**Rolling whiteboard and room divider**

**Who needs it**
Offices and training rooms that change layout several times a week. Teams want a board to write on and a screen between groups, without fixing anything to a wall.

**What it is**
A mobile whiteboard that stands on the floor, with a shelf, and with the space under the board screened as well.

**Use**
- One person wheels it, parks it and locks it by foot.
- People write with dry-wipe markers and pin paper with magnets.
- It holds four standard markers (barrel 17 mm, length 133 mm) within reach of the board, including while it is rolling.
- The lower part hides legs and takes some echo out of the room.

**Targets**
- Writing area: at least 1,300 x 900 mm.
- Screening: from no more than 250 mm above the floor to at least 1,500 mm.
- Passes end-on and upright through a clear doorway of 800 x 2,000 mm. Parks within a length of 1,850 mm. Both hold with the wheels at any angle.
- Shelf: 650 to 850 mm above the floor, deep enough for an A4 pad (210 mm). It carries 8 kg spread along it with less than 5 mm of sag, and survives someone leaning on its front edge with 200 N.
- Does not tip on a 10 degree slope, with the shelf empty or loaded.
- Mass: no more than 55 kg.

**Environment**
- Heated indoor rooms, carpet and hard floors, door sills and lift gaps.
- Wiped daily with liquid board cleaner, which must not swell or rust anything.
- Shoes and chairs knock the lower part.

**Volume and cost**
- 1,500 a year.
- Factory cost up to 280 euros, with tooling spread over five years.
- Processes and suppliers are open.

---

**What the doorway and the shelf ask of the base**

The doorway limits the base and stability needs it long, so I size the feet first. A castor trails its stem, so the worst case for tipping is a castor turned inward. With a 20 mm trail, the contact line then lies 20 mm inside the stem.

An A4 pad needs 210 mm of shelf. I make the shelf 220 mm deep, and its front edge comes 229 mm forward of the board's centre plane. If the contact line lies further out than that, no downward lean on the shelf can tip the unit. Stems 260 mm from the centre put the line at 240 mm.

A castor with its brake pedal sweeps about 82 mm round its stem. The base therefore needs at most 520 + 164 = 684 mm, which leaves 116 mm in an 800 mm doorway for steering.

The same sweep sets the width. A screen 1,800 mm wide would need about 1,946 mm of floor. At 1,500 mm it needs 1,646 mm, inside the 1,850 mm limit.

**A fixed board**

A board that flips over gives a second writing side, but it needs pivots, a latch and clear space to swing, and the shelf would be in its way. A fixed board with the same writing sheet on both sides can also be used from either side. It is cheaper, and it ties the two uprights together. The cost aim settles this choice.

The layout is two slim uprights on feet that run front to back, the board above, a soft panel below, and three rails across. A welded frame would do the same work, but it needs welding, dressing and straightening. Sawn extrusions with screw ports need only drilling, tapping and a little milling.

**The board: heavy enough, not too heavy**

Magnets need steel. Two 0.5 mm coil-lacquered steel faces on a 12 mm MDF core make a flat, balanced sandwich 13.3 mm thick with its glue.

A paper honeycomb core would save about 12 kg. The push that tips the unit at 1,500 mm height would then fall from about 69 N to about 50 N, so the MDF stays. A 22 mm core would add 1.44 m² x 10 mm x 750 kg/m³ = 11 kg and take the total past 55 kg.

Cleaner must not reach the MDF. The faces lap 14 mm down over a tongue on the middle rail and stop 2 mm above its shoulder, so liquid leaves outside the core. The top rail's flange covers the upper edges and the uprights' grooves take the sides.

**Uprights and rails**

Each upright is a 6063 extrusion, 18 mm wide and 58 mm deep, with the depth in the direction people push. Its groove is 17.5 mm wide and 8 mm deep, and both panels enter it by 7 mm. Rubber strips centre the thinner board and stop it rattling.

Each rail butts on the groove floors and takes two M6 screws at each end, one above the other, so it cannot turn on a single screw. The screws go in through 12 mm holes in the outer wall, which bought plugs close.

The middle rail also carries the shelf's twist. I design for a 250 N lean, a quarter over the brief: 250 N x 219 mm = 55 N m, or 27 N m at each end when someone leans at mid-length. Its screws are 38 mm apart. If they slip, a 17 mm tenon in the 17.5 mm groove stops the rail.

**Propping the shelf**

A shelf held only on the rail's ledge would pry its screws out. They sit 12 mm behind the ledge's front edge, so the lean would pull them with about 250 x 177 / 12 = 3.7 kN in all. Three bent steel brackets at 550 mm pitch prop the front. The lean becomes a thrust of about 250 x 209 / 88 = 594 N on the lower panel, so the panel frame has a solid 90 mm head behind the bracket heels. That head is screwed against a lip on the middle rail.

The shelf is 12 mm moisture-resistant MDF, lacquered all round. Screws from below enter brass inserts, so the top is unbroken.

**The soft panel**

A 15 mm MDF frame holds two pieces of open-cell foam as thick as itself. One polyester cloth folds round the bottom rail and turns in over the other three edges. With cloth on both sides the panel is 17 mm thick and fits the same groove as the board.

**The joint at the foot**

I take a 400 N sideways knock on one castor at a sill. It twists the upright's joint by 400 x 0.26 = 104 N m. Two M8 screws clamp the joint, and a slotted spring pin round each one takes the twist without play: 104 / 0.043 = 2.4 kN per pin.

Tightened to 18 N m, each screw clamps with about 18 / (0.2 x 0.008) = 11 kN. Front to back, the joint starts to open at about 22 kN x 58 / 6 mm = 213 N m. The push that tips the whole unit puts only about 45 N m on each joint, and a lean at one end of the shelf at most 55 N m on one. Across the 18 mm width, the knock adds up to 400 x 0.185 = 74 N m, and an edge opens at about 22 kN x 18 / 6 mm = 66 N m. The screws' load with that edge open has still to be worked out.

**Processes at 1,500 a year**

- Uprights, rails and rubber strips are extruded and cut to length. Open screw ports suit the dies; the uprights' uneven walls, 2 to 5.6 mm, are to be agreed with the extruder.
- Feet, 3,000 a year, are pressure die cast in aluminium A380. That asks for draft, 3 mm walls and a shell open below, which a zigzag of ribs braces.
- Caps and the marker holder are ABS mouldings without side cores.
- Faces, core, frame, shelf, foam and cloth are cut from stock sheet. Brackets are laser cut and bent, with a welded stud.
- Castors, pins, plugs, inserts, screws, markers and magnets are bought. The castors have 75 mm twin wheels, a brake each, M10 stems and a 75 kg rating.

**Order of assembly**

1. Bond the core, top rail and middle rail between the steel faces in a jig.
2. Glue the bottom rail and foam to the panel frame, then wrap and glue the cloth.
3. Screw the panel to the middle rail's lip.
4. Push on the uprights, square the frame and tighten twelve rail screws. Fit plugs, rubber strips and caps.
5. Pin and screw on the feet, then screw in the castors.
6. Fit brackets, shelf, marker holder, markers and magnets.

**Check against the brief**

- Writing area (1,300 x 900 mm): met, 1,456 x 1,023 mm between the rubber strips and above the shelf. With the marker holder moved to one side, 1,456 - 133 = 1,323 mm of the width stays clear over the full height.
- Screening (250 to 1,500 mm): met, from 186 to 1,772 mm.
- Doorway (800 x 2,000 mm) and parking length (1,850 mm): met, 684 mm deep, 1,775 mm high and 1,646 mm long with castors at their worst.
- Shelf height (650 to 850 mm) and depth (210 mm): met, 747 mm and 220 mm.
- Sag: to be tested. The shelf alone bends about 0.9 mm between brackets under 100 N; twist of the rail adds to that.
- Lean of 200 N: tipping met, since the shelf edge is 11 mm inside the contact line. Strength is to be tested; the bracket's slot leaves only 22 x 3 mm of strut.
- Slope of 10 degrees: met by calculation. With the centre of mass estimated 1,000 mm up and 9 mm forward, it tips at atan(231 / 1,000) = 13 degrees, and at about 12.5 with 8 kg on the shelf.
- Mass (55 kg): met, 45.6 kg.
- Four markers: met for size, 17 mm barrels in 17.4 mm troughs. Their hold over sills, the brakes' grip and the effect on echo are to be tested.
- Carpet, sills and lift gaps: rolling is to be tested, and the castor supplier must confirm that the stem bears the knock's 400 x 0.097 = 39 N m.
- Shoes and chairs: the cloth over the foam is to be knock-tested.
- Cleaner: to be tested at the laps and the lacquered shelf.
- Cost: not costed. Quotes, with tooling spread over 7,500 units, must be set against the 280 euros. The fixed board, sawn extrusions, stock sheet and bought castors serve it.

**Trade-offs I accept, and two I don't**

- A push of about 69 N at 1,500 mm tips the unit when the castors are turned inward. It should be wheeled lengthwise and not leant on, but people do lean on a board. That need is missed, and I don't accept it: before release each foot needs props, front and back, that swing out to the floor when the unit is parked and fold within the castors' sweep before it rolls. The model doesn't have these props yet. Still to be worked out are the push they must hold, the reach which that asks for, and a pivot and lock that work by foot and clear the turning castors. Castors set further out would lengthen the arm of the sill knock.
- The 400 N knock is also about the elastic limit of the groove floor at the rail screws, by estimate. I don't accept that either: the 3 mm floor must be thickened, by how much is still to be worked out.
- The top and bottom rails need separate dies.
- The cloth's fold is cut back at its ends, which rounds the panel's lower corners.
- The spring pins must leave a 9 mm bore for the M8 screws, so their wall has to be confirmed with the supplier.

design.py (build123d, millimetres) builds the pieces and their assembly, and ends with product, the parts list, where each made piece names the folder of its shop programs. Its other words: bodies: what moves as one, the first standing still; joins: how the copies of a body hold; joints: a tree, each at 0 in the pose drawn; flexible: thin and springy; stops: copies that meet at the end of a range; rolls: how it runs on the floor; order: each copy with the way it comes from, and how far; show: about six seconds of the product at work; along: threaded on before the wire is fixed; carries: the load of its use; yearly: how many are made in a year; spec: the ratings, loads, sizes and flows of such a product.

FILE: design.py
"""Mobile partition with a magnetic whiteboard, a shelf and an upholstered panel."""
from math import atan, cos, degrees, radians, sin, tan

from build123d import *


WIDTH, HEIGHT = 1500, 1775
M4_CLEAR, M8_CLEAR = 4.5, 9  # ISO 273, medium
M5_WIDE, M6_WIDE = 5.8, 7  # ISO 273, coarse: they take up the scatter between two patterns of holes
M6_CORE, M8_CORE, M10_CORE = 5, 6.8, 8.5  # ISO tap drills

# Castor, a bought unit with the standard M10 x 15 stem
CASTOR_H, WHEEL_D, TRAIL = 97, 75, 20
WHEEL_W, WHEEL_GAP, TYRE_T = 15, 20, 4.5
STEM_D, STEM_L, COLLAR_H = 10, 15, 4
PIVOT_L, AXLE_D = 36, 8
AXLE_Z = WHEEL_D / 2 - CASTOR_H
PEDAL_AT = (TRAIL + 27, AXLE_Z - 4)
PEDAL_W, PEDAL_TOP, PEDAL_BOTTOM, PEDAL_TRAVEL = 12, 10, -45, 20

# Foot
FOOT_REACH = 260
FOOT_W, FOOT_H, TOE_H = 22, 88, 26
ARM_SLOPE, NECK_LEAN, NECK_R = 8, 5, 30
FOOT_WALL, CORE_DRAFT = 3, 1.5
RIB_T, RIB_Y, RIB_PITCH, RIB_SLANT, RIBS, POCKET_R = 2.5, 70, 23, 52, 8, 2.5  # a zigzag of ribs in each arm
SEAT_Z, SEAT_L, TOE_BOSS = 37, 15, 9  # screw seats and castor bosses
SPIGOT = (4.2, 29, 18)
DOWEL_D, DOWEL_T, DOWEL_L, DOWEL_HOLE = 11, 1, 16, 8.5  # DIN 7346 spring pins, the size for M8, key the foot to the upright round its screws
STEM_TAP, STEM_DRILL = 17.5, 20.5

# Upright and its cap
POST_W, POST_R = 18, 4
POST_D, WALL = 58, 2
GROOVE_W, GROOVE_D, GROOVE_LIP, GROOVE_FLOOR = 17.5, 8, 1, 3
PORT_Y, PORT_WEB, PORT_TAP, KEY_HOLE = 21.5, 6, 30, 12
CAP_T, CAP_PIN_D, CAP_PIN_L, CAP_RIB, CAP_CRUSH = 2, 6.5, 12, 1, 0.15  # the ribs measure 7.1 across, in ports of 6.8
POST_X = (WIDTH - POST_W) / 2
POST_Z, POST_TOP = CASTOR_H + FOOT_H, HEIGHT - CAP_T
INNER = WIDTH - 2 * POST_W
SPAN = INNER + 2 * GROOVE_D
PANEL_W = SPAN - 2
FLOOR_X = POST_W / 2 - GROOVE_D - GROOVE_FLOOR  # back of the groove's floor, where the rail screws bear
CELL_W = FLOOR_X + POST_W / 2 - WALL
CELL_X = FLOOR_X - CELL_W / 2

# Shelf and brackets
SHELF_L, SHELF_T, SHELF_TOP = 1450, 12, 747
SHELF_D = 220
SHELF_R, EDGE_R = 3, 2  # the same cutter rounds the edges of shelf and panel frame
SHELF_GAP = 2.5  # to the writing face
SHELF_Z = SHELF_TOP - SHELF_T
INSERT_D, INSERT_L, INSERT_HOLE = 6.5, 8, 9
BRACKET_PITCH, BRACKET_W, BRACKET_T, BRACKET_SLOPE = 550, 30, 3, 25
HEEL_Z, HEEL_H, HEEL_R, BEND_R = 636, 23, 11, 3
SLOT_W, SLOT_END = 8, 20
TAB_L, TAB_R, TAB_HOLE, STUD_UP, STUD_HOLE = 40, 5, 25, 10, 8.2
BRACKET_X = (-BRACKET_PITCH, 0, BRACKET_PITCH)
STUD_Z = HEEL_Z + STUD_UP
STRUT_RISE = SHELF_Z - BRACKET_T / 2 - HEEL_Z - HEEL_H
STRUT_RUN, STRUT_L = STRUT_RISE / tan(radians(BRACKET_SLOPE)), STRUT_RISE / sin(radians(BRACKET_SLOPE))

# Writing board
FACE_T, CORE_T = 0.5, 12
BOND_T, CORE_GAP, DRIP_GAP = 0.15, 1, 2  # glue under each face and along the core's edges; air under the faces' lower edge
BOARD_T, BOARD_TOP = CORE_T + 2 * (BOND_T + FACE_T), POST_TOP - 1
STRIP_LIP = 4
STRIP_SQUEEZE = 0.5  # a fifth of the strip's thickness

# Upholstered panel
PANEL_Z = 186
FRAME_T, CLOTH_T, CLOTH_RELIEF = 15, 1, 2
CLOTH_HOLE, PILOT_D, PILOT_L = 10, 2.8, 12.5  # the cloth's holes leave room for its stretch
STILE, FRAME_HEAD, FRAME_SILL, WINDOW_R = 60, 90, 40, 7
PANEL_T, FRAME_W = FRAME_T + 2 * CLOTH_T, PANEL_W - 4 * CLOTH_T

# Rails
TOP_H, MID_H, BOTTOM_H, TONGUE_H = 48, 34, 60, 16
FLANGE_W, FLANGE_T = 14, 1.5
PORT_EDGE, PORT_PITCH, RAIL_TAP = 6, 25, 25
LEDGE_Y, LEDGE_T, LEDGE_HOLE_Y, LEDGE_PITCH = -42, BRACKET_T, -30, 450
LIP_H, LIP_T, LIP_HOLE_Z, LIP_SINK = 24, 3, -16, 8.2
LEDGE_L = INNER - 1  # ledge and lip end here; the rail runs on into the grooves as a tenon
TOP_Z, MID_Z, BOTTOM_Z = BOARD_TOP - TOP_H, SHELF_Z - MID_H, PANEL_Z + CLOTH_T
TOP_PORTS, MID_PORTS = (PORT_EDGE, PORT_EDGE + PORT_PITCH), (PORT_EDGE, MID_H + TONGUE_H - PORT_EDGE)
BOTTOM_PORTS = (BOTTOM_H - PORT_EDGE - PORT_PITCH, BOTTOM_H - PORT_EDGE)
RAIL_SCREW_Z = [z + p for z, ports in ((BOTTOM_Z, BOTTOM_PORTS), (MID_Z, MID_PORTS), (TOP_Z, TOP_PORTS)) for p in ports]
LEDGE_X = [(k - 1.5) * LEDGE_PITCH for k in range(4)]
LIP_X, LIP_SCREW_Z = [k * BRACKET_PITCH / 2 for k in range(-2, 3)], MID_Z + LIP_HOLE_Z

FACE_Z, CORE_Z = SHELF_Z + DRIP_GAP, SHELF_Z + TONGUE_H + CORE_GAP
FACE_H, CORE_H = BOARD_TOP - FLANGE_T - FACE_Z, TOP_Z - CORE_GAP - CORE_Z
FRAME_Z = BOTTOM_Z + BOTTOM_H
FRAME_H = MID_Z - 1 - 2 * CLOTH_T - FRAME_Z
COVER_X, COVER_H = FRAME_W / 2 - EDGE_R, FRAME_Z + FRAME_H - EDGE_R - PANEL_Z  # where the cloth turns in
SKIRT_H = FRAME_Z - PANEL_Z  # the cloth over the bottom rail
TURN_IN = FRAME_T - 2 * EDGE_R - CLOTH_T  # the flat of each flap
WINDOW = ((FRAME_W - 3 * STILE) / 2, FRAME_H - FRAME_HEAD - FRAME_SILL)
WINDOW_AT = [(s * (WINDOW[0] + STILE) / 2, FRAME_SILL + WINDOW[1] / 2) for s in (-1, 1)]
SHELF_Y = -BOARD_T / 2 - SHELF_GAP - SHELF_D / 2
TAB_Y = -PANEL_T / 2 - BRACKET_T / 2 - STRUT_RUN - TAB_HOLE
SHELF_SCREWS = [(x, LEDGE_HOLE_Y) for x in LEDGE_X] + [(x, TAB_Y) for x in BRACKET_X]
INSERT_AT = [(x, y - SHELF_Y) for x, y in SHELF_SCREWS]

# Markers, their holder and the magnets
BARREL_D, BARREL_L, MARKER_CAP_D, MARKER_CAP_L, PLUG_L = 17, 93, 19, 33, 7
MARKER_PITCH, MARKER_X = 28, -670
HOLDER_AT, HOLDER_L, HOLDER_W = (-631, 1639), 74, 114
HOLDER_H, HOLDER_WALL, TROUGH_W = 17, 1.2, 17.4
CLIP_W, CLIP_X, CLIP_MOUTH, CLIP_LIP_Z, CLIP_ROOM = 10, 25, 15.5, 12.7, 2  # the lips stand past the barrel's centre and press it 0.2
PAD = (70, 19, 1.5)  # magnetic tape behind each trough
TROUGH_Y = [(1.5 - k) * MARKER_PITCH for k in range(4)]
CLIPS = [(Location((x, y), a), w) for y in TROUGH_Y for x, a, w in ((-CLIP_X, 0, CLIP_W), (CLIP_X, 0, CLIP_W), (0, 180, 2 * CLIP_W))]
MAGNET_D, MAGNET_H = 25, 9
RED_AT = [(-655, 1540), (-615, 1541), (-655, 1501), (-615, 1503), (-619, 1466)]
BLUE_AT = [(-653, 1462), (-654, 1420), (-615, 1418), (-656, 1373), (-619, 1371)]

UP, DOWN = (Align.CENTER, Align.CENTER, Align.MIN), (Align.CENTER, Align.CENTER, Align.MAX)
ON = (Align.CENTER, Align.MIN)


def screw_port(d, toward):
    """An extruded screw port at the tap's core size, open over 60 degrees."""
    with BuildSketch() as port:
        Circle(d / 2)
        Rectangle(d / 2, d, align=ON, rotation=0 if toward > 0 else 180)
    return port.sketch


def upright_section():
    with BuildSketch() as section:
        RectangleRounded(POST_W, POST_D, POST_R)
        with Locations((POST_W / 2, 0)):
            Rectangle(2 * GROOVE_D, GROOVE_W, mode=Mode.SUBTRACT)
        with Locations((POST_W / 2 - (GROOVE_D + WALL) / 2, 0)):  # undercut that keeps the strips in
            RectangleRounded(GROOVE_D - WALL, GROOVE_W + 2 * GROOVE_LIP, 0.4, mode=Mode.SUBTRACT)
        fillet(section.vertices().group_by(Axis.X)[-1].sort_by(Axis.Y)[1:3], 1)  # leads the cloth in
        with BuildSketch(mode=Mode.SUBTRACT):
            RectangleRounded(POST_W - 2 * WALL, 2 * (PORT_Y - PORT_WEB), 1)
            with Locations((FLOOR_X, 0)):
                RectangleRounded(POST_W, GROOVE_W + 2 * (GROOVE_LIP + WALL), 1, align=(Align.MIN, Align.CENTER), mode=Mode.SUBTRACT)
            for s in (-1, 1):
                add(Pos(0, s * PORT_Y) * screw_port(M8_CORE, -s))
    return section.sketch


def make_upright():
    with BuildPart() as upright:
        extrude(upright_section(), POST_TOP - POST_Z)
        with GridLocations(0, 2 * PORT_Y, 1, 2):  # M8 for the foot screws, and seats for the spring pins
            Cylinder(4, PORT_TAP, align=UP, mode=Mode.SUBTRACT)
            Cylinder(DOWEL_D / 2, DOWEL_HOLE, align=UP, mode=Mode.SUBTRACT)
            with Locations((0, 0, DOWEL_HOLE)):
                Cone(DOWEL_D / 2, 0, 0.3 * DOWEL_D, align=UP, mode=Mode.SUBTRACT)
        for d, way in ((M6_WIDE, 1), (KEY_HOLE, -1)):  # the rail screws go in through the outer wall
            with BuildSketch(Plane.YZ.offset(CELL_X)):
                with Locations(*[(0, z - POST_Z) for z in RAIL_SCREW_Z]):
                    Circle(d / 2)
            extrude(amount=way * POST_W, mode=Mode.SUBTRACT)
    return upright.part


def make_upright_cap():
    with BuildPart() as cap:
        with BuildSketch():
            RectangleRounded(POST_W, POST_D, POST_R)
        extrude(amount=CAP_T, taper=2)
        fillet(cap.edges().group_by(Axis.Z)[-1], 0.8)
        with GridLocations(0, 2 * PORT_Y, 1, 2):  # hollow pins with crush ribs, pressed into the screw ports
            Cone(CAP_PIN_D / 2 - 0.2, CAP_PIN_D / 2, CAP_PIN_L, align=DOWN)
            with PolarLocations((M8_CORE - CAP_RIB) / 2 + CAP_CRUSH, 4, start_angle=45):
                Cylinder(CAP_RIB / 2, CAP_PIN_L - 3, align=DOWN)
                with Locations((0, 0, 3 - CAP_PIN_L)):
                    Cone(0.1, CAP_RIB / 2, 2, align=DOWN)
            Cone(1.8, 1.6, CAP_PIN_L, align=DOWN, mode=Mode.SUBTRACT)
    return cap.part


def foot_side(inset):
    """The foot seen from the side: two sloping arms that sweep up into the neck."""
    tip, slope, lean = FOOT_REACH + FOOT_W / 2, tan(radians(ARM_SLOPE)), tan(radians(NECK_LEAN))
    toe, top, neck = TOE_H - inset, FOOT_H - inset, POST_D / 2 - inset
    knee = (toe + slope * (tip - neck - lean * top)) / (1 - slope * lean)
    with BuildPart() as side:
        with BuildSketch(Plane.YZ) as outline:
            Polygon((0, 0), (tip + 5, 0), (tip + 5, toe - 5 * slope), (neck + lean * (top - knee), knee), (neck, top), (0, top), align=None)
            fillet(outline.vertices().sort_by(Axis.Y)[3], NECK_R + inset)
            mirror(about=Plane.YZ)
        extrude(amount=FOOT_W, both=True)
    return side.part


def foot_outside():
    with BuildPart() as body:
        with BuildSketch():
            SlotCenterToCenter(2 * FOOT_REACH, FOOT_W, rotation=90)
        extrude(amount=FOOT_H + 1, taper=degrees(atan((FOOT_W - POST_W) / 2 / FOOT_H)))
        add(foot_side(0), mode=Mode.INTERSECT)
        fillet([e for e in body.edges() if TOE_H - 1 < e.bounding_box().min.Z < FOOT_H - 1 and e.bounding_box().size.Y > 0.1], POST_R)
        with BuildSketch(Plane.XY.offset(FOOT_H)):  # spigot
            with Locations((CELL_X, 0)):
                RectangleRounded(*SPIGOT[:2], 1.5)
        extrude(amount=SPIGOT[2], taper=1.2)
    return body.part


def foot_shell():
    """The foot cored out from below, between the screw seats and slanting ribs that close each arm against twisting."""
    grow = FOOT_H * tan(radians(CORE_DRAFT))
    with BuildPart() as room:
        with BuildSketch() as pockets:
            Rectangle(FOOT_W - 2 * FOOT_WALL, 2 * (FOOT_REACH - TOE_BOSS))
            with Locations(*[Location((0, s * (RIB_Y + k * RIB_PITCH)), s * (-1) ** k * RIB_SLANT) for s in (-1, 1) for k in range(RIBS)]):
                Rectangle(2 * FOOT_W, RIB_T, mode=Mode.SUBTRACT)
            fillet(pockets.vertices(), POCKET_R)
        extrude(amount=FOOT_H - FOOT_WALL, taper=CORE_DRAFT)
        add(foot_side(FOOT_WALL), mode=Mode.INTERSECT)
        with BuildSketch(Plane.YZ):
            with Locations((-PORT_Y, SEAT_Z), (PORT_Y, SEAT_Z)):
                Polygon((-SEAT_L / 2, 0), (SEAT_L / 2, 0), (SEAT_L / 2 + grow, FOOT_H), (-SEAT_L / 2 - grow, FOOT_H), align=None)
        extrude(amount=FOOT_W, both=True, mode=Mode.SUBTRACT)
        fillet([e for e in room.edges() if e.bounding_box().min.Z > 1], 0.8)
    return foot_outside() - room.part


def make_foot():
    with BuildPart() as foot:
        add(foot_shell())
        with Locations((0, -PORT_Y, SEAT_Z), (0, PORT_Y, SEAT_Z)):
            Cylinder(M8_CLEAR / 2, FOOT_H - SEAT_Z, align=UP, mode=Mode.SUBTRACT)
            with Locations((0, 0, FOOT_H - SEAT_Z)):
                Cylinder(DOWEL_D / 2, DOWEL_HOLE, align=DOWN, mode=Mode.SUBTRACT)
                with Locations((0, 0, -DOWEL_HOLE)):
                    Cone(0, DOWEL_D / 2, 0.3 * DOWEL_D, align=DOWN, mode=Mode.SUBTRACT)
        with GridLocations(0, 2 * FOOT_REACH, 1, 2):  # M10 x 1.5 for the standard castor stem
            Cylinder(STEM_D / 2, STEM_TAP, align=UP, mode=Mode.SUBTRACT)
            Cylinder(M10_CORE / 2, STEM_DRILL, align=UP, mode=Mode.SUBTRACT)
    return foot.part


def rail_cell(width, ports):
    """The hollow of a rail, with a screw port above and below it."""
    with BuildSketch() as cell:
        with Locations((0, sum(ports) / 2)):
            RectangleRounded(width - 2 * WALL, ports[1] - ports[0] - 7, 1.5)
        for z, toward in zip(ports, (1, -1)):
            add(Pos(0, z) * screw_port(M6_CORE, toward))
    return cell.sketch


def top_section():
    with BuildSketch() as section:
        Rectangle(CORE_T, TOP_H, align=ON)
        with Locations((0, TOP_H - FLANGE_T)):  # covers the edges of the steel faces
            Rectangle(FLANGE_W, FLANGE_T, align=ON)
        fillet(section.vertices().group_by(Axis.Y)[0] + section.vertices().group_by(Axis.Y)[-1], 0.5)
        add(rail_cell(CORE_T, TOP_PORTS), mode=Mode.SUBTRACT)
        with Locations((0, TOP_PORTS[1] + M6_CORE)):
            RectangleRounded(CORE_T - 2 * WALL, TOP_H - TOP_PORTS[1] - M6_CORE - WALL, 1.5, align=ON, mode=Mode.SUBTRACT)
    return section.sketch


def middle_section():
    """A tongue that the steel faces lap down over, so that they shed water; a ledge for the shelf; a lip behind the panel."""
    with BuildSketch() as section:
        RectangleRounded(PANEL_T, MID_H, 0.8, align=ON)
        RectangleRounded(CORE_T, MID_H + TONGUE_H, 0.8, align=ON)
        with Locations((0, MID_H)):
            RectangleRounded(-LEDGE_Y, LEDGE_T, 0.8, align=(Align.MAX, Align.MAX))
        with Locations((PANEL_T / 2, 0)):
            RectangleRounded(2 * LIP_T, PORT_EDGE, 0.8, align=ON)
            with Locations((0, -LIP_H)):
                RectangleRounded(LIP_T, LIP_H + PORT_EDGE, 0.8, align=(Align.MIN, Align.MIN))
        add(rail_cell(CORE_T, MID_PORTS), mode=Mode.SUBTRACT)
        with Locations((0, PORT_EDGE + 3.5)):
            RectangleRounded(PANEL_T - 2 * WALL, MID_H - LEDGE_T - PORT_EDGE - 3.5, 1.5, align=ON, mode=Mode.SUBTRACT)
    return section.sketch


def round_nosed(width, height):
    with BuildSketch() as nose:
        with Locations((0, width / 2)):
            Circle(width / 2)
            Rectangle(width, height - width / 2, align=ON)
    return nose.sketch


def bottom_section():
    with BuildSketch() as section:
        add(round_nosed(FRAME_T, BOTTOM_H))
        add(Pos(0, WALL) * round_nosed(FRAME_T - 2 * WALL, BOTTOM_PORTS[0] - M6_CORE - WALL), mode=Mode.SUBTRACT)
        add(rail_cell(FRAME_T, BOTTOM_PORTS), mode=Mode.SUBTRACT)
    return section.sketch


def rail(section, ports):
    with BuildPart() as bar:
        extrude(Plane.YZ * section, SPAN / 2, both=True)
        with Locations(*[Location((s * SPAN / 2, 0, z), (0, -90 * s, 0)) for s in (-1, 1) for z in ports]):  # M6
            Cylinder(3, RAIL_TAP, align=UP, mode=Mode.SUBTRACT)
    return bar.part


def make_top_rail():
    return rail(top_section(), TOP_PORTS)


def make_middle_rail():
    with BuildPart() as middle:
        add(rail(middle_section(), MID_PORTS))
        with BuildSketch():  # a tenon at each end
            Rectangle(LEDGE_L, -2 * LEDGE_Y + 2)
            Rectangle(SPAN, PANEL_T)
        extrude(amount=2 * MID_H, both=True, mode=Mode.INTERSECT)
        with Locations(*[(x, LEDGE_HOLE_Y, MID_H) for x in LEDGE_X]):
            Hole(M5_WIDE / 2)
        with Locations(*[Location((x, PANEL_T / 2 + LIP_T, LIP_HOLE_Z), (-90, 0, 0)) for x in LIP_X]):
            CounterSinkHole(M4_CLEAR / 2, LIP_SINK / 2, LIP_T, 90)
    return middle.part


def make_bottom_rail():
    return rail(bottom_section(), BOTTOM_PORTS)


def make_writing_face():
    with BuildPart() as face:
        with BuildSketch():
            Rectangle(PANEL_W, FACE_H, align=ON)
        extrude(amount=FACE_T)
    return face.part


def make_board_core():
    with BuildPart() as core:
        with BuildSketch():
            Rectangle(PANEL_W, CORE_H, align=ON)
        extrude(amount=CORE_T)
    return core.part


def strip_section():
    """A glazing wedge: its lip lies on the board, its barb behind the lip of the groove."""
    gap, heel = (GROOVE_W - BOARD_T) / 2, 1.5 - GROOVE_D
    with BuildSketch() as section:
        Polygon((heel, -STRIP_SQUEEZE), (STRIP_LIP, -STRIP_SQUEEZE), (STRIP_LIP, 1.2), (0, gap + 1.5), (0, gap),
                (-WALL, gap), (-WALL - 0.4, gap + 0.6), (heel, gap - 1), align=None)
    return section.sketch


def make_groove_strip():
    with BuildPart() as strip:
        extrude(strip_section(), FACE_H / 2, both=True)
    return strip.part


def make_panel_frame():
    with BuildPart() as frame:
        with BuildSketch():
            Rectangle(FRAME_W, FRAME_H, align=ON)
        extrude(amount=FRAME_T)
        fillet([e for e in frame.edges().filter_by(Plane.XY) if e.center().Y > 0], EDGE_R)  # where the cloth turns in
        with BuildSketch():
            with Locations(*WINDOW_AT):
                RectangleRounded(*WINDOW, WINDOW_R)
            with Locations(*[(x, STUD_Z - FRAME_Z) for x in BRACKET_X]):
                Circle(STUD_HOLE / 2)
        extrude(amount=FRAME_T, mode=Mode.SUBTRACT)
        with Locations(*[(x, LIP_SCREW_Z - FRAME_Z) for x in LIP_X]):
            Cylinder(PILOT_D / 2, PILOT_L, align=UP, mode=Mode.SUBTRACT)
    return frame.part


def make_acoustic_infill():
    """As thick as the frame, so that it backs the cloth on both sides. Its soft corners wedge in the window's round ones."""
    with BuildPart() as infill:
        with BuildSketch():
            Rectangle(*WINDOW)
        extrude(amount=FRAME_T)
    return infill.part


def turn_ins():
    """The cloth round an edge of the frame: the back's flap lies on the edge, and the front's laps over it."""
    y = (FRAME_T + CLOTH_T) / 2
    with BuildSketch() as flaps:
        for s, r in ((1, EDGE_R + CLOTH_T / 2), (-1, EDGE_R + 1.5 * CLOTH_T)):
            with BuildLine():
                FilletPolyline((-1, s * y), (r, s * y), (r, s * (y - r - TURN_IN)), radius=r)
            trace(line_width=CLOTH_T)
    return flaps.sketch


def make_cover():
    """One cloth for front and back, folded round the bottom rail and turned in over the frame's other three edges."""
    with BuildPart() as cover:
        for half, height in ((COVER_X, COVER_H), (PANEL_W / 2, SKIRT_H)):
            with BuildSketch(Plane.YZ):
                add(round_nosed(PANEL_T, height))
                add(Pos(0, CLOTH_T) * round_nosed(FRAME_T, height), mode=Mode.SUBTRACT)
            extrude(amount=half, both=True)
        extrude(Pos(COVER_X, 0, COVER_H) * turn_ins(), COVER_H - SKIRT_H - CLOTH_RELIEF, dir=(0, 0, -1))
        mirror(about=Plane.YZ)
        extrude(Location((0, 0, COVER_H), (0, -90, 0)) * turn_ins(), COVER_X, both=True)
        with BuildSketch():
            Polygon((INNER / 2 - PANEL_T / 2, 0), (INNER / 2 + PANEL_T / 2, -PANEL_T), (INNER / 2 + PANEL_T / 2, PANEL_T), align=None)
            mirror(about=Plane.YZ)
        extrude(amount=PANEL_T / 2, mode=Mode.SUBTRACT)
        for xs, z, both in ((BRACKET_X, STUD_Z, True), (LIP_X, LIP_SCREW_Z, False)):
            with BuildSketch(Plane.XZ):
                with Locations(*[(x, z - PANEL_Z) for x in xs]):
                    Circle(CLOTH_HOLE / 2)
            extrude(amount=-PANEL_T, both=both, mode=Mode.SUBTRACT)
    return cover.part

def make_shelf():
    with BuildPart() as shelf:
        with BuildSketch():
            RectangleRounded(SHELF_L, SHELF_D, SHELF_R)
        extrude(amount=SHELF_T)
        fillet(shelf.edges().filter_by(Plane.XY), EDGE_R)
        with Locations(*INSERT_AT):
            Cylinder(INSERT_D / 2, INSERT_HOLE, align=UP, mode=Mode.SUBTRACT)
    return shelf.part

def make_bracket():
    """A slotted strut, with a heel on the panel and a tab under the shelf."""
    t = BRACKET_T / 2
    knee, top = (-t, HEEL_H), (-t - STRUT_RUN, HEEL_H + STRUT_RISE)
    with BuildPart() as bracket:
        with BuildSketch(Plane.YZ):
            with BuildLine():
                FilletPolyline((-t, 0), knee, top, (top[0] - TAB_L, top[1]), radius=BEND_R + t)
            trace(line_width=BRACKET_T)
        extrude(amount=BRACKET_W / 2, both=True)
        fillet(bracket.edges().filter_by(Axis.Y).group_by(Axis.Z)[0], HEEL_R)
        fillet(bracket.edges().filter_by(Axis.Z).group_by(Axis.Y)[0], TAB_R)
        with BuildSketch(Location((0, -t - STRUT_RUN / 2, HEEL_H + STRUT_RISE / 2), (-BRACKET_SLOPE, 0, 0))):
            SlotOverall(STRUT_L - 2 * SLOT_END, SLOT_W, rotation=90)
        extrude(amount=BRACKET_T, both=True, mode=Mode.SUBTRACT)
        with Locations((0, top[0] - TAB_HOLE, top[1])):
            Hole(M5_WIDE / 2)
    return bracket.part


def holder_troughs(grow):
    half = TROUGH_W / 2 + grow
    with BuildPart() as troughs:
        with BuildSketch(Plane.YZ) as section:
            with Locations(*[(y, HOLDER_WALL - grow) for y in TROUGH_Y]):
                high = half + (HOLDER_H + 2) * tan(radians(1))
                Polygon((-half, 0), (half, 0), (high, HOLDER_H + 2), (-high, HOLDER_H + 2), align=None)
            fillet(section.vertices().group_by(Axis.Y)[0], 1.5 + grow)
        extrude(amount=HOLDER_L, both=True)
    return troughs.part


def holder_pockets(grow):
    """The room that each clip springs back into."""
    with BuildPart() as pockets:
        for at, width in CLIPS:
            with BuildSketch(at * Pos(0, 0, HOLDER_WALL - grow)):
                RectangleRounded(width + 2 * (CLIP_ROOM + grow), TROUGH_W / 2 + HOLDER_WALL + CLIP_ROOM + grow, 0.6 + grow, align=ON)
            extrude(amount=HOLDER_H + 2, taper=-1)
    return pockets.part


def holder_clips(finger):
    """The windows in the floor through which the lips are formed and, with finger, the clips that stand over them."""
    wall, lip = TROUGH_W / 2, CLIP_MOUTH / 2
    side = [(wall + HOLDER_WALL + 0.2, 0), (wall + HOLDER_WALL - 0.1, HOLDER_H), (wall, HOLDER_H), (lip, CLIP_LIP_Z + 1)] if finger else [(wall + 0.2, 0), (wall, CLIP_LIP_Z)]
    clips = []
    for at, width in CLIPS:
        with BuildPart() as clip:
            with BuildSketch(Plane.YZ):
                Polygon((lip - 2, 0), *side, (lip, CLIP_LIP_Z), align=None)
            extrude(amount=width, both=True)
            with BuildSketch():
                Rectangle(width, 2 * TROUGH_W)
            extrude(amount=HOLDER_H, taper=1, mode=Mode.INTERSECT)
        clips.append(at * clip.part)
    return clips


def holder_outside():
    """The holder's block, with its four troughs and their clips."""
    with BuildPart() as block:
        with BuildSketch():
            Rectangle(HOLDER_L, HOLDER_W)
        extrude(amount=HOLDER_H, taper=3)
        add(holder_troughs(0), mode=Mode.SUBTRACT)
        fillet(block.edges().filter_by(Axis.X).group_by(Axis.Z)[-1].sort_by(Axis.Y)[1:-1], HOLDER_WALL + 0.6)
        add(holder_pockets(0), mode=Mode.SUBTRACT)
        add(holder_clips(True))
    return block.part


def make_marker_holder():
    """A thin corrugated shell. In each trough three clips spring over the barrel."""
    with BuildPart() as holder:
        add(holder_troughs(HOLDER_WALL))
        with Locations((0, 0, HOLDER_H)):
            Box(2 * HOLDER_L, HOLDER_W, HOLDER_WALL, align=DOWN)
        fillet([e for e in holder.edges().filter_by(Axis.X) if abs(e.center().Z - HOLDER_H + HOLDER_WALL) < 0.01 and abs(e.center().Y) < HOLDER_W / 2 - 1], 0.6)
        add(holder_pockets(HOLDER_WALL))
        add(holder_outside(), mode=Mode.INTERSECT)
        add(holder_clips(False), mode=Mode.SUBTRACT)
    return holder.part


# Bought parts
def make_holder_magnet():
    with BuildPart() as pad:
        Box(*PAD, align=UP)
    return pad.part


def make_marker_barrel():
    with BuildPart() as barrel:
        Cylinder(BARREL_D / 2, BARREL_L, align=UP)
        Cylinder(7.5, 10, align=DOWN)
        with Locations((0, 0, -10)):  # nose and nib
            Cone(1.5, 6, 18, align=DOWN)
        with Locations((0, 0, BARREL_L)):
            Cylinder(6, 8, align=DOWN, mode=Mode.SUBTRACT)
    return barrel.part


def make_marker_cap():
    with BuildPart() as cap:
        Cylinder(MARKER_CAP_D / 2, MARKER_CAP_L, align=DOWN)
        fillet(cap.edges().group_by(Axis.Z)[0], 1.5)
        Cylinder(7.5, MARKER_CAP_L - 2, align=DOWN, mode=Mode.SUBTRACT)
    return cap.part


def make_marker_plug():
    with BuildPart() as plug:
        Cone(8, 7.5, PLUG_L, align=UP)
        fillet(plug.edges().group_by(Axis.Z)[-1], 1.5)
        Cylinder(6, 8, align=DOWN)
    return plug.part


def make_magnet():
    with BuildPart() as magnet:
        Cylinder(MAGNET_D / 2, MAGNET_H, align=UP)
        fillet(magnet.edges().group_by(Axis.Z)[-1], 2.5)
        with Locations((0, 0, MAGNET_H)):
            Cone(5, 7, 0.8, align=DOWN, mode=Mode.SUBTRACT)
    return magnet.part


def make_castor_stem():
    with BuildPart() as stem:
        Cylinder(STEM_D / 2, STEM_L, align=UP)
        chamfer(stem.edges().group_by(Axis.Z)[-1], 1)
        with BuildSketch():
            RegularPolygon(8, 6, major_radius=False)
        extrude(amount=-COLLAR_H)
        Cylinder(STEM_D / 2, PIVOT_L, align=DOWN)
    return stem.part


def polar(r, angle):
    return r * cos(radians(angle)), r * sin(radians(angle))


def make_castor_body():
    thick = WHEEL_GAP - 1
    with BuildPart() as body:
        with Locations(Location((TRAIL, 0, AXLE_Z), (90, 0, 0))):
            Cylinder(WHEEL_D / 2 - 2, thick)
            Cylinder(AXLE_D / 2, WHEEL_GAP + 2 * WHEEL_W - 8)
        with Locations((0, 0, -COLLAR_H - 0.2)):
            Cylinder(thick / 2 - 0.2, -AXLE_Z - COLLAR_H, align=DOWN)
        Cylinder(STEM_D / 2 + 0.1, PIVOT_L, align=DOWN, mode=Mode.SUBTRACT)
        with BuildSketch(Plane.XZ):  # the pedal's recess, whose ends stop it, and its pin
            with Locations(PEDAL_AT):
                Polygon((0, 0), polar(50, PEDAL_BOTTOM - PEDAL_TRAVEL), polar(50, PEDAL_TOP), align=None)
                Circle(5.2)
                Circle(2, mode=Mode.SUBTRACT)
        extrude(amount=PEDAL_W / 2 + 0.2, both=True, mode=Mode.SUBTRACT)
    return body.part


def make_castor_pedal():
    with BuildPart() as pedal:
        with BuildSketch(Plane.XZ):
            Polygon((0, 0), polar(23, PEDAL_BOTTOM), polar(23, PEDAL_BOTTOM + 12), polar(15, -2), polar(30, PEDAL_TOP - 5), polar(30, PEDAL_TOP), align=None)
            Circle(5)
            Circle(2.1, mode=Mode.SUBTRACT)
        extrude(amount=PEDAL_W / 2, both=True)
        with Locations(Rot(0, -PEDAL_TOP, 0) * Pos(25, 0, 0)):  # tread plate
            Box(18, 20, 3, align=DOWN)
    return pedal.part


def make_castor_wheel():
    with BuildPart() as wheel:
        Cylinder(WHEEL_D / 2 - TYRE_T, WHEEL_W + 1, align=UP)
        chamfer(wheel.edges().group_by(Axis.Z)[-1], 1)
        Cylinder(AXLE_D / 2 + 0.1, WHEEL_W - 3.8, align=UP, mode=Mode.SUBTRACT)
    return wheel.part


def make_castor_tyre():
    with BuildPart() as tyre:
        Cylinder(WHEEL_D / 2, WHEEL_W, align=UP)
        fillet(tyre.edges().filter_by(GeomType.CIRCLE), 3)
        Cylinder(WHEEL_D / 2 - TYRE_T, WHEEL_W, align=UP, mode=Mode.SUBTRACT)
    return tyre.part


def socket_screw(d, length, head_d, head_h, key, crown):
    with BuildPart() as screw:
        Cylinder(head_d / 2, head_h, align=UP)
        fillet(screw.edges().group_by(Axis.Z)[-1], crown)
        Cylinder(d / 2, length, align=DOWN)
        chamfer(screw.edges().group_by(Axis.Z)[0], 0.6)
        with BuildSketch(Plane.XY.offset(head_h)):
            RegularPolygon(key / 2, 6, major_radius=False)
        extrude(amount=-0.6 * head_h, mode=Mode.SUBTRACT)
    return screw.part


def make_foot_screw():
    return socket_screw(8, 80, 13, 8, 6, 0.8)


def make_rail_screw():
    return socket_screw(6, 25, 10.5, 3.3, 4, 2.8)


def make_shelf_screw():
    return socket_screw(5, 10, 9.5, 2.75, 3, 2.4)


def make_panel_screw():
    with BuildPart() as screw:
        with BuildSketch(Plane.XZ):
            Polygon((0, -16), (0.15, -16), (2, -11.2), (2, -2), (4, 0), (0, 0), align=None)
        revolve(axis=Axis.Z)
        with PolarLocations(0, 2, angular_range=180):  # cross recess
            Box(4, 0.8, 1.6, align=DOWN, mode=Mode.SUBTRACT)
    return screw.part


def make_foot_dowel():
    with BuildPart() as dowel:
        Cylinder(DOWEL_D / 2, DOWEL_L)
        chamfer(dowel.edges().filter_by(GeomType.CIRCLE), 0.4)
        Hole(DOWEL_D / 2 - DOWEL_T)
        with Locations((DOWEL_D / 2, 0)):  # its slot lies in the line of the load
            Box(DOWEL_D, 0.6, DOWEL_L, mode=Mode.SUBTRACT)
    return dowel.part


def make_hole_plug():
    r = KEY_HOLE / 2
    with BuildPart() as plug:
        with BuildSketch(Plane.XZ):
            Polygon((0, 0), (r - 0.8, 0), (r - 0.8, -4.5), (r - 0.3, -4.5), (r + 0.35, -3.2), (r + 0.35, -WALL - 0.2), (r - 0.05, -WALL - 0.2),
                    (r - 0.05, 0), (7.75, 0), (7.75, 0.9), (0, 1.2), align=None)
        revolve(axis=Axis.Z)
        with PolarLocations(r, 4):  # slots between the fingers
            Box(3, 1.5, 5, align=DOWN, mode=Mode.SUBTRACT)
    return plug.part


def make_lock_washer():
    with BuildPart() as washer:
        Cylinder(12.7 / 2, 2, align=UP)
        Hole(8.7 / 2)
        with Locations(Location((6, 0, 1), (30, 0, 0))):
            Box(6, 0.3, 8, mode=Mode.SUBTRACT)
    return washer.part


def make_shelf_insert():
    with BuildPart() as insert:
        Cylinder(INSERT_D / 2, INSERT_L, align=UP)
        Hole(2.5)
    return insert.part


def make_weld_stud():
    with BuildPart() as stud:
        Cylinder(7.5 / 2, 1, align=UP)
        Cylinder(3, 12, align=UP)
        chamfer(stud.edges().group_by(Axis.Z)[-1], 0.6)
    return stud.part


def make_sleeve_nut():
    with BuildPart() as nut:
        Cylinder(17 / 2, 2, align=UP)
        fillet(nut.edges().group_by(Axis.Z)[-1], 1.2)
        Cylinder(4, 12, align=DOWN)
        with Locations((0, 0, -3)):
            Cylinder(3, 9, align=DOWN, mode=Mode.SUBTRACT)
        with BuildSketch(Plane.XY.offset(2)):
            RegularPolygon(2, 6, major_radius=False)
        extrude(amount=-4, mode=Mode.SUBTRACT)
    return nut.part


def facing(x, y, z):
    """A place whose z points to the front and whose y points up."""
    return Location((x, y, z), (90, 0, 0))


SIDES = [Pos(-POST_X, 0), Pos(POST_X, 0) * Rot(0, 0, 180)]
CASTORS = [(x, y, CASTOR_H) for x in (-POST_X, POST_X) for y in (-FOOT_REACH, FOOT_REACH)]
WHEELS = [Location((x + TRAIL, y + s * WHEEL_GAP / 2, WHEEL_D / 2), (-90 * s, 0, 0)) for x, y, _ in CASTORS for s in (-1, 1)]
FOOT_SEATS = [Location((x, y, CASTOR_H + SEAT_Z), (180, 0, 0)) for x in (-POST_X, POST_X) for y in (-PORT_Y, PORT_Y)]
MARKERS = [Location((MARKER_X, -BOARD_T / 2 - PAD[2] - HOLDER_WALL - BARREL_D / 2, HOLDER_AT[1] + y), (0, 90, 0)) for y in TROUGH_Y]

if __name__ == "__main__":
    upright, cap, foot, face, strip = make_upright(), make_upright_cap(), make_foot(), make_writing_face(), make_groove_strip()
    infill, bracket, magnet, dowel, hole_plug = make_acoustic_infill(), make_bracket(), make_magnet(), make_foot_dowel(), make_hole_plug()
    stem, body, pedal, wheel, tyre = make_castor_stem(), make_castor_body(), make_castor_pedal(), make_castor_wheel(), make_castor_tyre()
    barrel, marker_cap, plug, pad = make_marker_barrel(), make_marker_cap(), make_marker_plug(), make_holder_magnet()
    rail_screw, foot_screw, shelf_screw, panel_screw = make_rail_screw(), make_foot_screw(), make_shelf_screw(), make_panel_screw()
    washer, insert, stud, nut = make_lock_washer(), make_shelf_insert(), make_weld_stud(), make_sleeve_nut()
    assembly = Compound(children=[
        *[side * Pos(0, 0, POST_Z) * upright for side in SIDES],  # Upright
        *[side * Pos(0, 0, POST_TOP) * cap for side in SIDES],  # Upright cap
        *[side * Pos(0, 0, CASTOR_H) * foot for side in SIDES],  # Foot
        Pos(0, 0, TOP_Z) * make_top_rail(),  # Top rail-1
        Pos(0, 0, MID_Z) * make_middle_rail(),  # Middle rail-1
        Pos(0, 0, BOTTOM_Z) * make_bottom_rail(),  # Bottom rail-1
        *[Rot(0, 0, a) * facing(0, -CORE_T / 2 - BOND_T, FACE_Z) * face for a in (0, 180)],  # Writing face
        facing(0, CORE_T / 2, CORE_Z) * make_board_core(),  # Board core-1
        *[side * Pos(POST_W / 2, 0, FACE_Z + FACE_H / 2) * Rot(a, 0, 0) * Pos(0, BOARD_T / 2) * strip for side in SIDES for a in (0, 180)],  # Groove strip
        facing(0, FRAME_T / 2, FRAME_Z) * make_panel_frame(),  # Panel frame-1
        *[facing(x, FRAME_T / 2, FRAME_Z + z) * infill for x, z in WINDOW_AT],  # Acoustic infill
        Pos(0, 0, PANEL_Z) * make_cover(),  # Cover-1
        Pos(0, SHELF_Y, SHELF_Z) * make_shelf(),  # Shelf-1
        *[Pos(x, -PANEL_T / 2, HEEL_Z) * bracket for x in BRACKET_X],  # Bracket
        *[Location((x, -PANEL_T / 2, STUD_Z), (-90, 0, 0)) * stud for x in BRACKET_X],  # Weld stud
        *[Location((x, PANEL_T / 2, STUD_Z), (-90, 0, 0)) * nut for x in BRACKET_X],  # Sleeve nut
        *[Pos(x, y, SHELF_Z) * insert for x, y in SHELF_SCREWS],  # Shelf insert
        *[Location((x, y, SHELF_Z - LEDGE_T), (180, 0, 0)) * shelf_screw for x, y in SHELF_SCREWS],  # Shelf screw
        *[side * Location((FLOOR_X, 0, z), (0, -90, 0)) * rail_screw for side in SIDES for z in RAIL_SCREW_Z],  # Rail screw
        *[side * Location((-POST_W / 2, 0, z), (0, -90, 0)) * hole_plug for side in SIDES for z in RAIL_SCREW_Z],  # Hole plug
        *[Location((x, PANEL_T / 2 + LIP_T, LIP_SCREW_Z), (-90, 0, 0)) * panel_screw for x in LIP_X],  # Panel screw
        *[seat * Pos(0, 0, SEAT_Z - FOOT_H) * dowel for seat in FOOT_SEATS],  # Foot dowel
        *[seat * washer for seat in FOOT_SEATS],  # Lock washer
        *[seat * Pos(0, 0, 2) * foot_screw for seat in FOOT_SEATS],  # Foot screw
        *[Pos(at) * stem for at in CASTORS],  # Castor stem
        *[Pos(at) * body for at in CASTORS],  # Castor body
        *[Pos(at) * Pos(PEDAL_AT[0], 0, PEDAL_AT[1]) * pedal for at in CASTORS],  # Castor pedal
        *[at * wheel for at in WHEELS],  # Castor wheel
        *[at * tyre for at in WHEELS],  # Castor tyre
        *[facing(HOLDER_AT[0], -BOARD_T / 2, HOLDER_AT[1] + y) * pad for y in TROUGH_Y],  # Holder magnet
        facing(HOLDER_AT[0], -BOARD_T / 2 - PAD[2], HOLDER_AT[1]) * make_marker_holder(),  # Marker holder-1
        *[at * barrel for at in MARKERS],  # Marker barrel
        MARKERS[0] * marker_cap,  # Green cap-1
        MARKERS[1] * marker_cap,  # Red cap-1
        MARKERS[2] * marker_cap,  # Blue cap-1
        MARKERS[3] * marker_cap,  # Black cap-1
        MARKERS[0] * Pos(0, 0, BARREL_L) * plug,  # Green plug-1
        MARKERS[1] * Pos(0, 0, BARREL_L) * plug,  # Red plug-1
        MARKERS[2] * Pos(0, 0, BARREL_L) * plug,  # Blue plug-1
        MARKERS[3] * Pos(0, 0, BARREL_L) * plug,  # Black plug-1
        *[facing(x, -BOARD_T / 2, z) * magnet for x, z in RED_AT],  # Red magnet
        *[facing(x, -BOARD_T / 2, z) * magnet for x, z in BLUE_AT],  # Blue magnet
    ])


def copies(name, last, first=1):
    return [f"{name}-{k}" for k in range(first, last + 1)]


def put(names, way, travel):
    return {"put": names, "from": way, "travel": travel}


def made(folder, material, finish):
    return {"folder": folder, "material": material, "finish": finish}


def bought(name, material, finish, grams, thread=None):
    """thread: male, diameter, pitch, and from where to where along z."""
    entry = {"bought": name, "material": material, "finish": finish, "grams": grams}
    if thread:
        male, d, pitch, start, end = thread
        entry["threads"] = [{"male": male, "d": d, "pitch": pitch, "from": [0, 0, start], "to": [0, 0, end]}]
    return entry


def castor_joints(k, x, y, z):
    # the ball race, the pedal's detent and the lug that locks the wheels lie inside the bought unit and aren't drawn
    axle, pivot = [x + TRAIL, y, WHEEL_D / 2], [x + PEDAL_AT[0], y, z + PEDAL_AT[1]]
    return [{"name": f"swivel {k}", "type": "hinge", "on": "frame", "moves": f"castor {k}", "at": [x, y, z], "axis": [0, 0, 1]},
            {"name": f"brake {k}", "type": "hinge", "on": f"castor {k}", "moves": f"pedal {k}", "at": pivot, "axis": [0, 1, 0],
             "range": [0, PEDAL_TRAVEL], "holds_by": [f"Castor pedal-{k}", f"Castor body-{k}"]},
            *[{"name": f"wheel {w}", "type": "hinge", "on": f"castor {k}", "moves": f"wheel {w}", "at": axle, "axis": [0, 1, 0]} for w in (2 * k - 1, 2 * k)]]


LEFT, RIGHT, FRONT, BACK, BELOW, ABOVE = [-1, 0, 0], [1, 0, 0], [0, -1, 0], [0, 1, 0], [0, 0, -1], [0, 0, 1]
FOUR = range(1, 5)
ALUMINIUM, WHITE = "aluminium 6063-T6", "white paint"  # on metal, a powder coat
CASTOR, MARKER = "hoodless twin castor 75 with rocker brake, soft tyres, stem M10 x 15, 75 kg", "dry-wipe marker 17 x 133"
INKS = {"Green": "#1fb596 plastic", "Red": "#d8401e plastic", "Blue": "#1445c8 plastic", "Black": "black plastic"}

product = {
    "name": "Mobile partition with magnetic whiteboard and shelf",
    "yearly": 1500,
    "pieces": {
        "Upright": made("upright", ALUMINIUM, WHITE),
        "Upright cap": made("upright_cap", "ABS", "white plastic"),
        "Foot": made("foot", "aluminium A380", WHITE),
        "Top rail": made("top_rail", ALUMINIUM, WHITE),
        "Middle rail": made("middle_rail", ALUMINIUM, WHITE),
        "Bottom rail": made("bottom_rail", ALUMINIUM, WHITE),
        "Writing face": made("writing_face", "galvanised steel DX51D", "#c7c7c5 paint"),  # whiteboard sheet, primed and dry-wipe lacquered on the coil
        "Board core": made("board_core", "MDF", "MDF"),
        "Groove strip": made("groove_strip", "rubber EPDM", "#5a5854 rubber"),
        "Panel frame": made("panel_frame", "MDF", "MDF"),
        "Acoustic infill": made("acoustic_infill", "foam", "grey foam"),
        "Cover": made("cover", "fabric", "#1f5a6e fabric"),  # polyester, its edges sealed by the cut; stretched on by hand rather than rolled
        "Shelf": made("shelf", "MDF", WHITE),  # moisture-resistant board, lacquered all round
        "Bracket": made("bracket", "mild steel S235", WHITE),
        "Marker holder": {**made("marker_holder", "ABS", "white plastic"), "flexible": True},
        "Rail screw": {"bought": "ISO7380 M6x25", "finish": "zinc steel"},  # 5 N m
        "Shelf screw": {"bought": "ISO7380 M5x10", "finish": "zinc steel"},  # 2 N m
        "Foot screw": {"bought": "ISO4762 M8x80", "finish": "zinc steel"},  # 18 N m, on faces masked from the powder
        "Panel screw": {"bought": "WOOD 4x16", "finish": "zinc steel"},
        "Foot dowel": bought("slotted spring pin DIN 7346 11 x 16, light duty, wall 1, 44 kN", "spring steel", "oiled spring steel", 3.8),
        "Hole plug": bought("short hole plug 12 mm, flat head 15.5, 4.5 deep, panel 2", "PA6", "white plastic", 0.3),
        "Lock washer": bought("spring lock washer M8, DIN 7980, square section, 8.1 x 12.7 x 2", "zinc steel", "zinc steel", 1),
        "Weld stud": bought("weld stud M6 x 12, ISO 13918 PT, steel 4.8, copper plated", "mild steel S235", "copper plated steel", 2.3, (True, 6, 1, 2, 12)),
        "Sleeve nut": bought("sleeve nut M6 x 12, flat head 17, hexagon socket 4, steel", "mild steel S235", "zinc steel", 6.3, (False, 6, 1, -12, -3)),
        "Shelf insert": bought("knurled brass expansion insert M5 x 8", "brass C360", "brass", 1, (False, 5, 0.8, 0, INSERT_L)),
        "Castor stem": bought(CASTOR, "zinc steel", "zinc steel", 35, (True, STEM_D, 1.5, 0, STEM_L)),
        "Castor body": bought(CASTOR, "PA6", "white plastic", 70),
        "Castor pedal": bought(CASTOR, "PA6", "#e4e4de plastic", 6),
        "Castor wheel": bought(CASTOR, "PA6", "#ececec plastic", 35),
        "Castor tyre": bought(CASTOR, "TPU", "#45484c plastic", 16),
        "Holder magnet": bought("self-adhesive magnet tape 19 x 1.5, 70 long, 0.7 N/cm2", "ferrite magnet", "black plastic", 7),
        "Marker barrel": bought(MARKER, "PP", "#e2e8f0 plastic", 13),
        **{f"{ink} {part}": bought(MARKER, "PP", finish, grams) for ink, finish in INKS.items() for part, grams in (("cap", 3), ("plug", 1))},
        # each is a ferrite disc in a coloured plastic cap, drawn as one piece
        "Red magnet": bought("whiteboard magnet 25 x 9, red", "ferrite magnet", "#8c1a1e plastic", 8),
        "Blue magnet": bought("whiteboard magnet 25 x 9, blue", "ferrite magnet", "#1a32a0 plastic", 8),
    },
    "bodies": {
        "frame": ["Middle rail-1"],
        **{f"castor {k}": [f"Castor body-{k}"] for k in FOUR},
        **{f"pedal {k}": [f"Castor pedal-{k}"] for k in FOUR},
        **{f"wheel {k}": [f"Castor wheel-{k}", f"Castor tyre-{k}"] for k in range(1, 9)},
    },

    "joins": [  # all machine screws, sleeve nuts and castor stems also get medium-strength thread lock
        # polyurethane, pressed in a jig that pins both rails by their screw ports; the core is cut short of them
        *[[face, other, "glue"] for face in copies("Writing face", 2) for other in ("Board core-1", "Top rail-1", "Middle rail-1")],
        *[[other, "Panel frame-1", "glue"] for other in ("Bottom rail-1", "Cover-1", *copies("Acoustic infill", 2))],
        *[["Cover-1", other, "glue"] for other in ("Bottom rail-1", *copies("Acoustic infill", 2))],
        *[[f"Upright cap-{k}", f"Upright-{k}", "press"] for k in (1, 2)],
        *[[f"Hole plug-{k}", f"Upright-{(k + 5) // 6}", "snap"] for k in range(1, 13)],
        *[[f"Foot dowel-{k}", f"{other}-{(k + 1) // 2}", "press"] for k in FOUR for other in ("Foot", "Upright")],
        *[[f"Groove strip-{k}", f"Upright-{(k + 1) // 2}", "snap"] for k in FOUR],
        *[[f"Weld stud-{k}", f"Bracket-{k}", "weld"] for k in (1, 2, 3)],  # capacitor-discharge stud welds
        *[[insert, "Shelf-1", "press"] for insert in copies("Shelf insert", 7)],  # the screw spreads the knurl into the hole; drawn smooth
        *[[pad, "Marker holder-1", "glue"] for pad in copies("Holder magnet", 4)],
        *[[barrel, "Marker holder-1", "snap"] for barrel in copies("Marker barrel", 4)],
        *[[magnet, "Writing face-1", "magnet"] for magnet in (*copies("Holder magnet", 4), *copies("Red magnet", 5), *copies("Blue magnet", 5))],
    ],
    "joints": [joint for k, at in enumerate(CASTORS, 1) for joint in castor_joints(k, *at)],
    "stops": [{"joint": f"brake {k}", "at": at, "between": [f"Castor pedal-{k}", f"Castor body-{k}"]} for k in FOUR for at in (0, PEDAL_TRAVEL)],
    "rolls": {"along": LEFT, "wheels": [[f"wheel {k}", f"Castor tyre-{k}"] for k in range(1, 9)]},
    "order": [
        {"group": "board", "steps": [{"put": ["Writing face-2"]}, put(["Board core-1"], FRONT, 20), put(["Top rail-1", "Middle rail-1"], FRONT, 30), put(["Writing face-1"], FRONT, 20)]},
        {"group": "panel", "steps": [{"put": ["Panel frame-1"]}, put(["Bottom rail-1"], BELOW, 20), put(copies("Acoustic infill", 2), FRONT, 20), put(["Cover-1"], BELOW, COVER_H)]},  # the cloth is wrapped on, not slid
        *[{"group": f"bracket {k}", "steps": [{"put": [f"Bracket-{k}"]}, put([f"Weld stud-{k}"], BACK, 20)]} for k in (1, 2, 3)],
        {"group": "shelf", "steps": [{"put": ["Shelf-1"]}, put(copies("Shelf insert", 7), BELOW, 15)]},
        {"group": "holder", "steps": [{"put": ["Marker holder-1"]}, put(copies("Holder magnet", 4), BACK, 10)]},
        *[{"group": f"foot {k}", "steps": [{"put": [f"Foot-{k}"]}, put(copies("Foot dowel", 2 * k, 2 * k - 1), ABOVE, 30)]} for k in (1, 2)],
        {"put": ["@board"]},
        put(["@panel"], FRONT, 50),
        put(copies("Panel screw", 5), BACK, 20),
        put(["Upright-1"], LEFT, 30),
        put(copies("Rail screw", 6), LEFT, 40),
        put(["Upright-2"], RIGHT, 30),
        put(copies("Rail screw", 12, 7), RIGHT, 40),
        put(copies("Hole plug", 6), LEFT, 10),
        put(copies("Hole plug", 12, 7), RIGHT, 10),
        put(copies("Groove strip", 2), RIGHT, 15),
        put(copies("Groove strip", 4, 3), LEFT, 15),
        put(copies("Upright cap", 2), ABOVE, 20),
        *[put([f"@foot {k}"], BELOW, 30) for k in (1, 2)],
        put(copies("Lock washer", 4), BELOW, 60),
        put(copies("Foot screw", 4), BELOW, 130),
        *[put([f"Castor {part}-{k}" for part in ("stem", "body", "pedal")] + copies("Castor wheel", 2 * k, 2 * k - 1) + copies("Castor tyre", 2 * k, 2 * k - 1), BELOW, 25) for k in FOUR],
        *[put([f"@bracket {k}"], FRONT, 30) for k in (1, 2, 3)],
        put(copies("Sleeve nut", 3), BACK, 20),
        put(["@shelf"], ABOVE, 30),
        put(copies("Shelf screw", 7), BELOW, 15),
        put(["@holder"], FRONT, 20),
        *[put([f"Marker barrel-{k}", f"{ink} cap-1", f"{ink} plug-1"], FRONT, 25) for k, ink in enumerate(INKS, 1)],
        put(copies("Red magnet", 5) + copies("Blue magnet", 5), FRONT, 20),
    ],
    "show": [
        {"move": {"roll": 400}, "seconds": 2.5},
        {"move": {f"swivel {k}": 180 for k in FOUR}, "seconds": 1},
        {"move": {f"swivel {k}": 360 for k in FOUR}, "seconds": 1},
        {"move": {f"brake {k}": PEDAL_TRAVEL for k in FOUR}, "seconds": 1},
    ],
    "carries": [{"on": ["Shelf-1"], "newtons": 100}],
    "spec": {
        "size": [None, None, HEIGHT], "grams": 45600,
        "loads": [{"on": "Shelf-1", "newtons": 250, "way": BELOW, "at": [0, SHELF_Y - SHELF_D / 2 + 10, SHELF_TOP]}],  # someone leans on its edge
    },
}
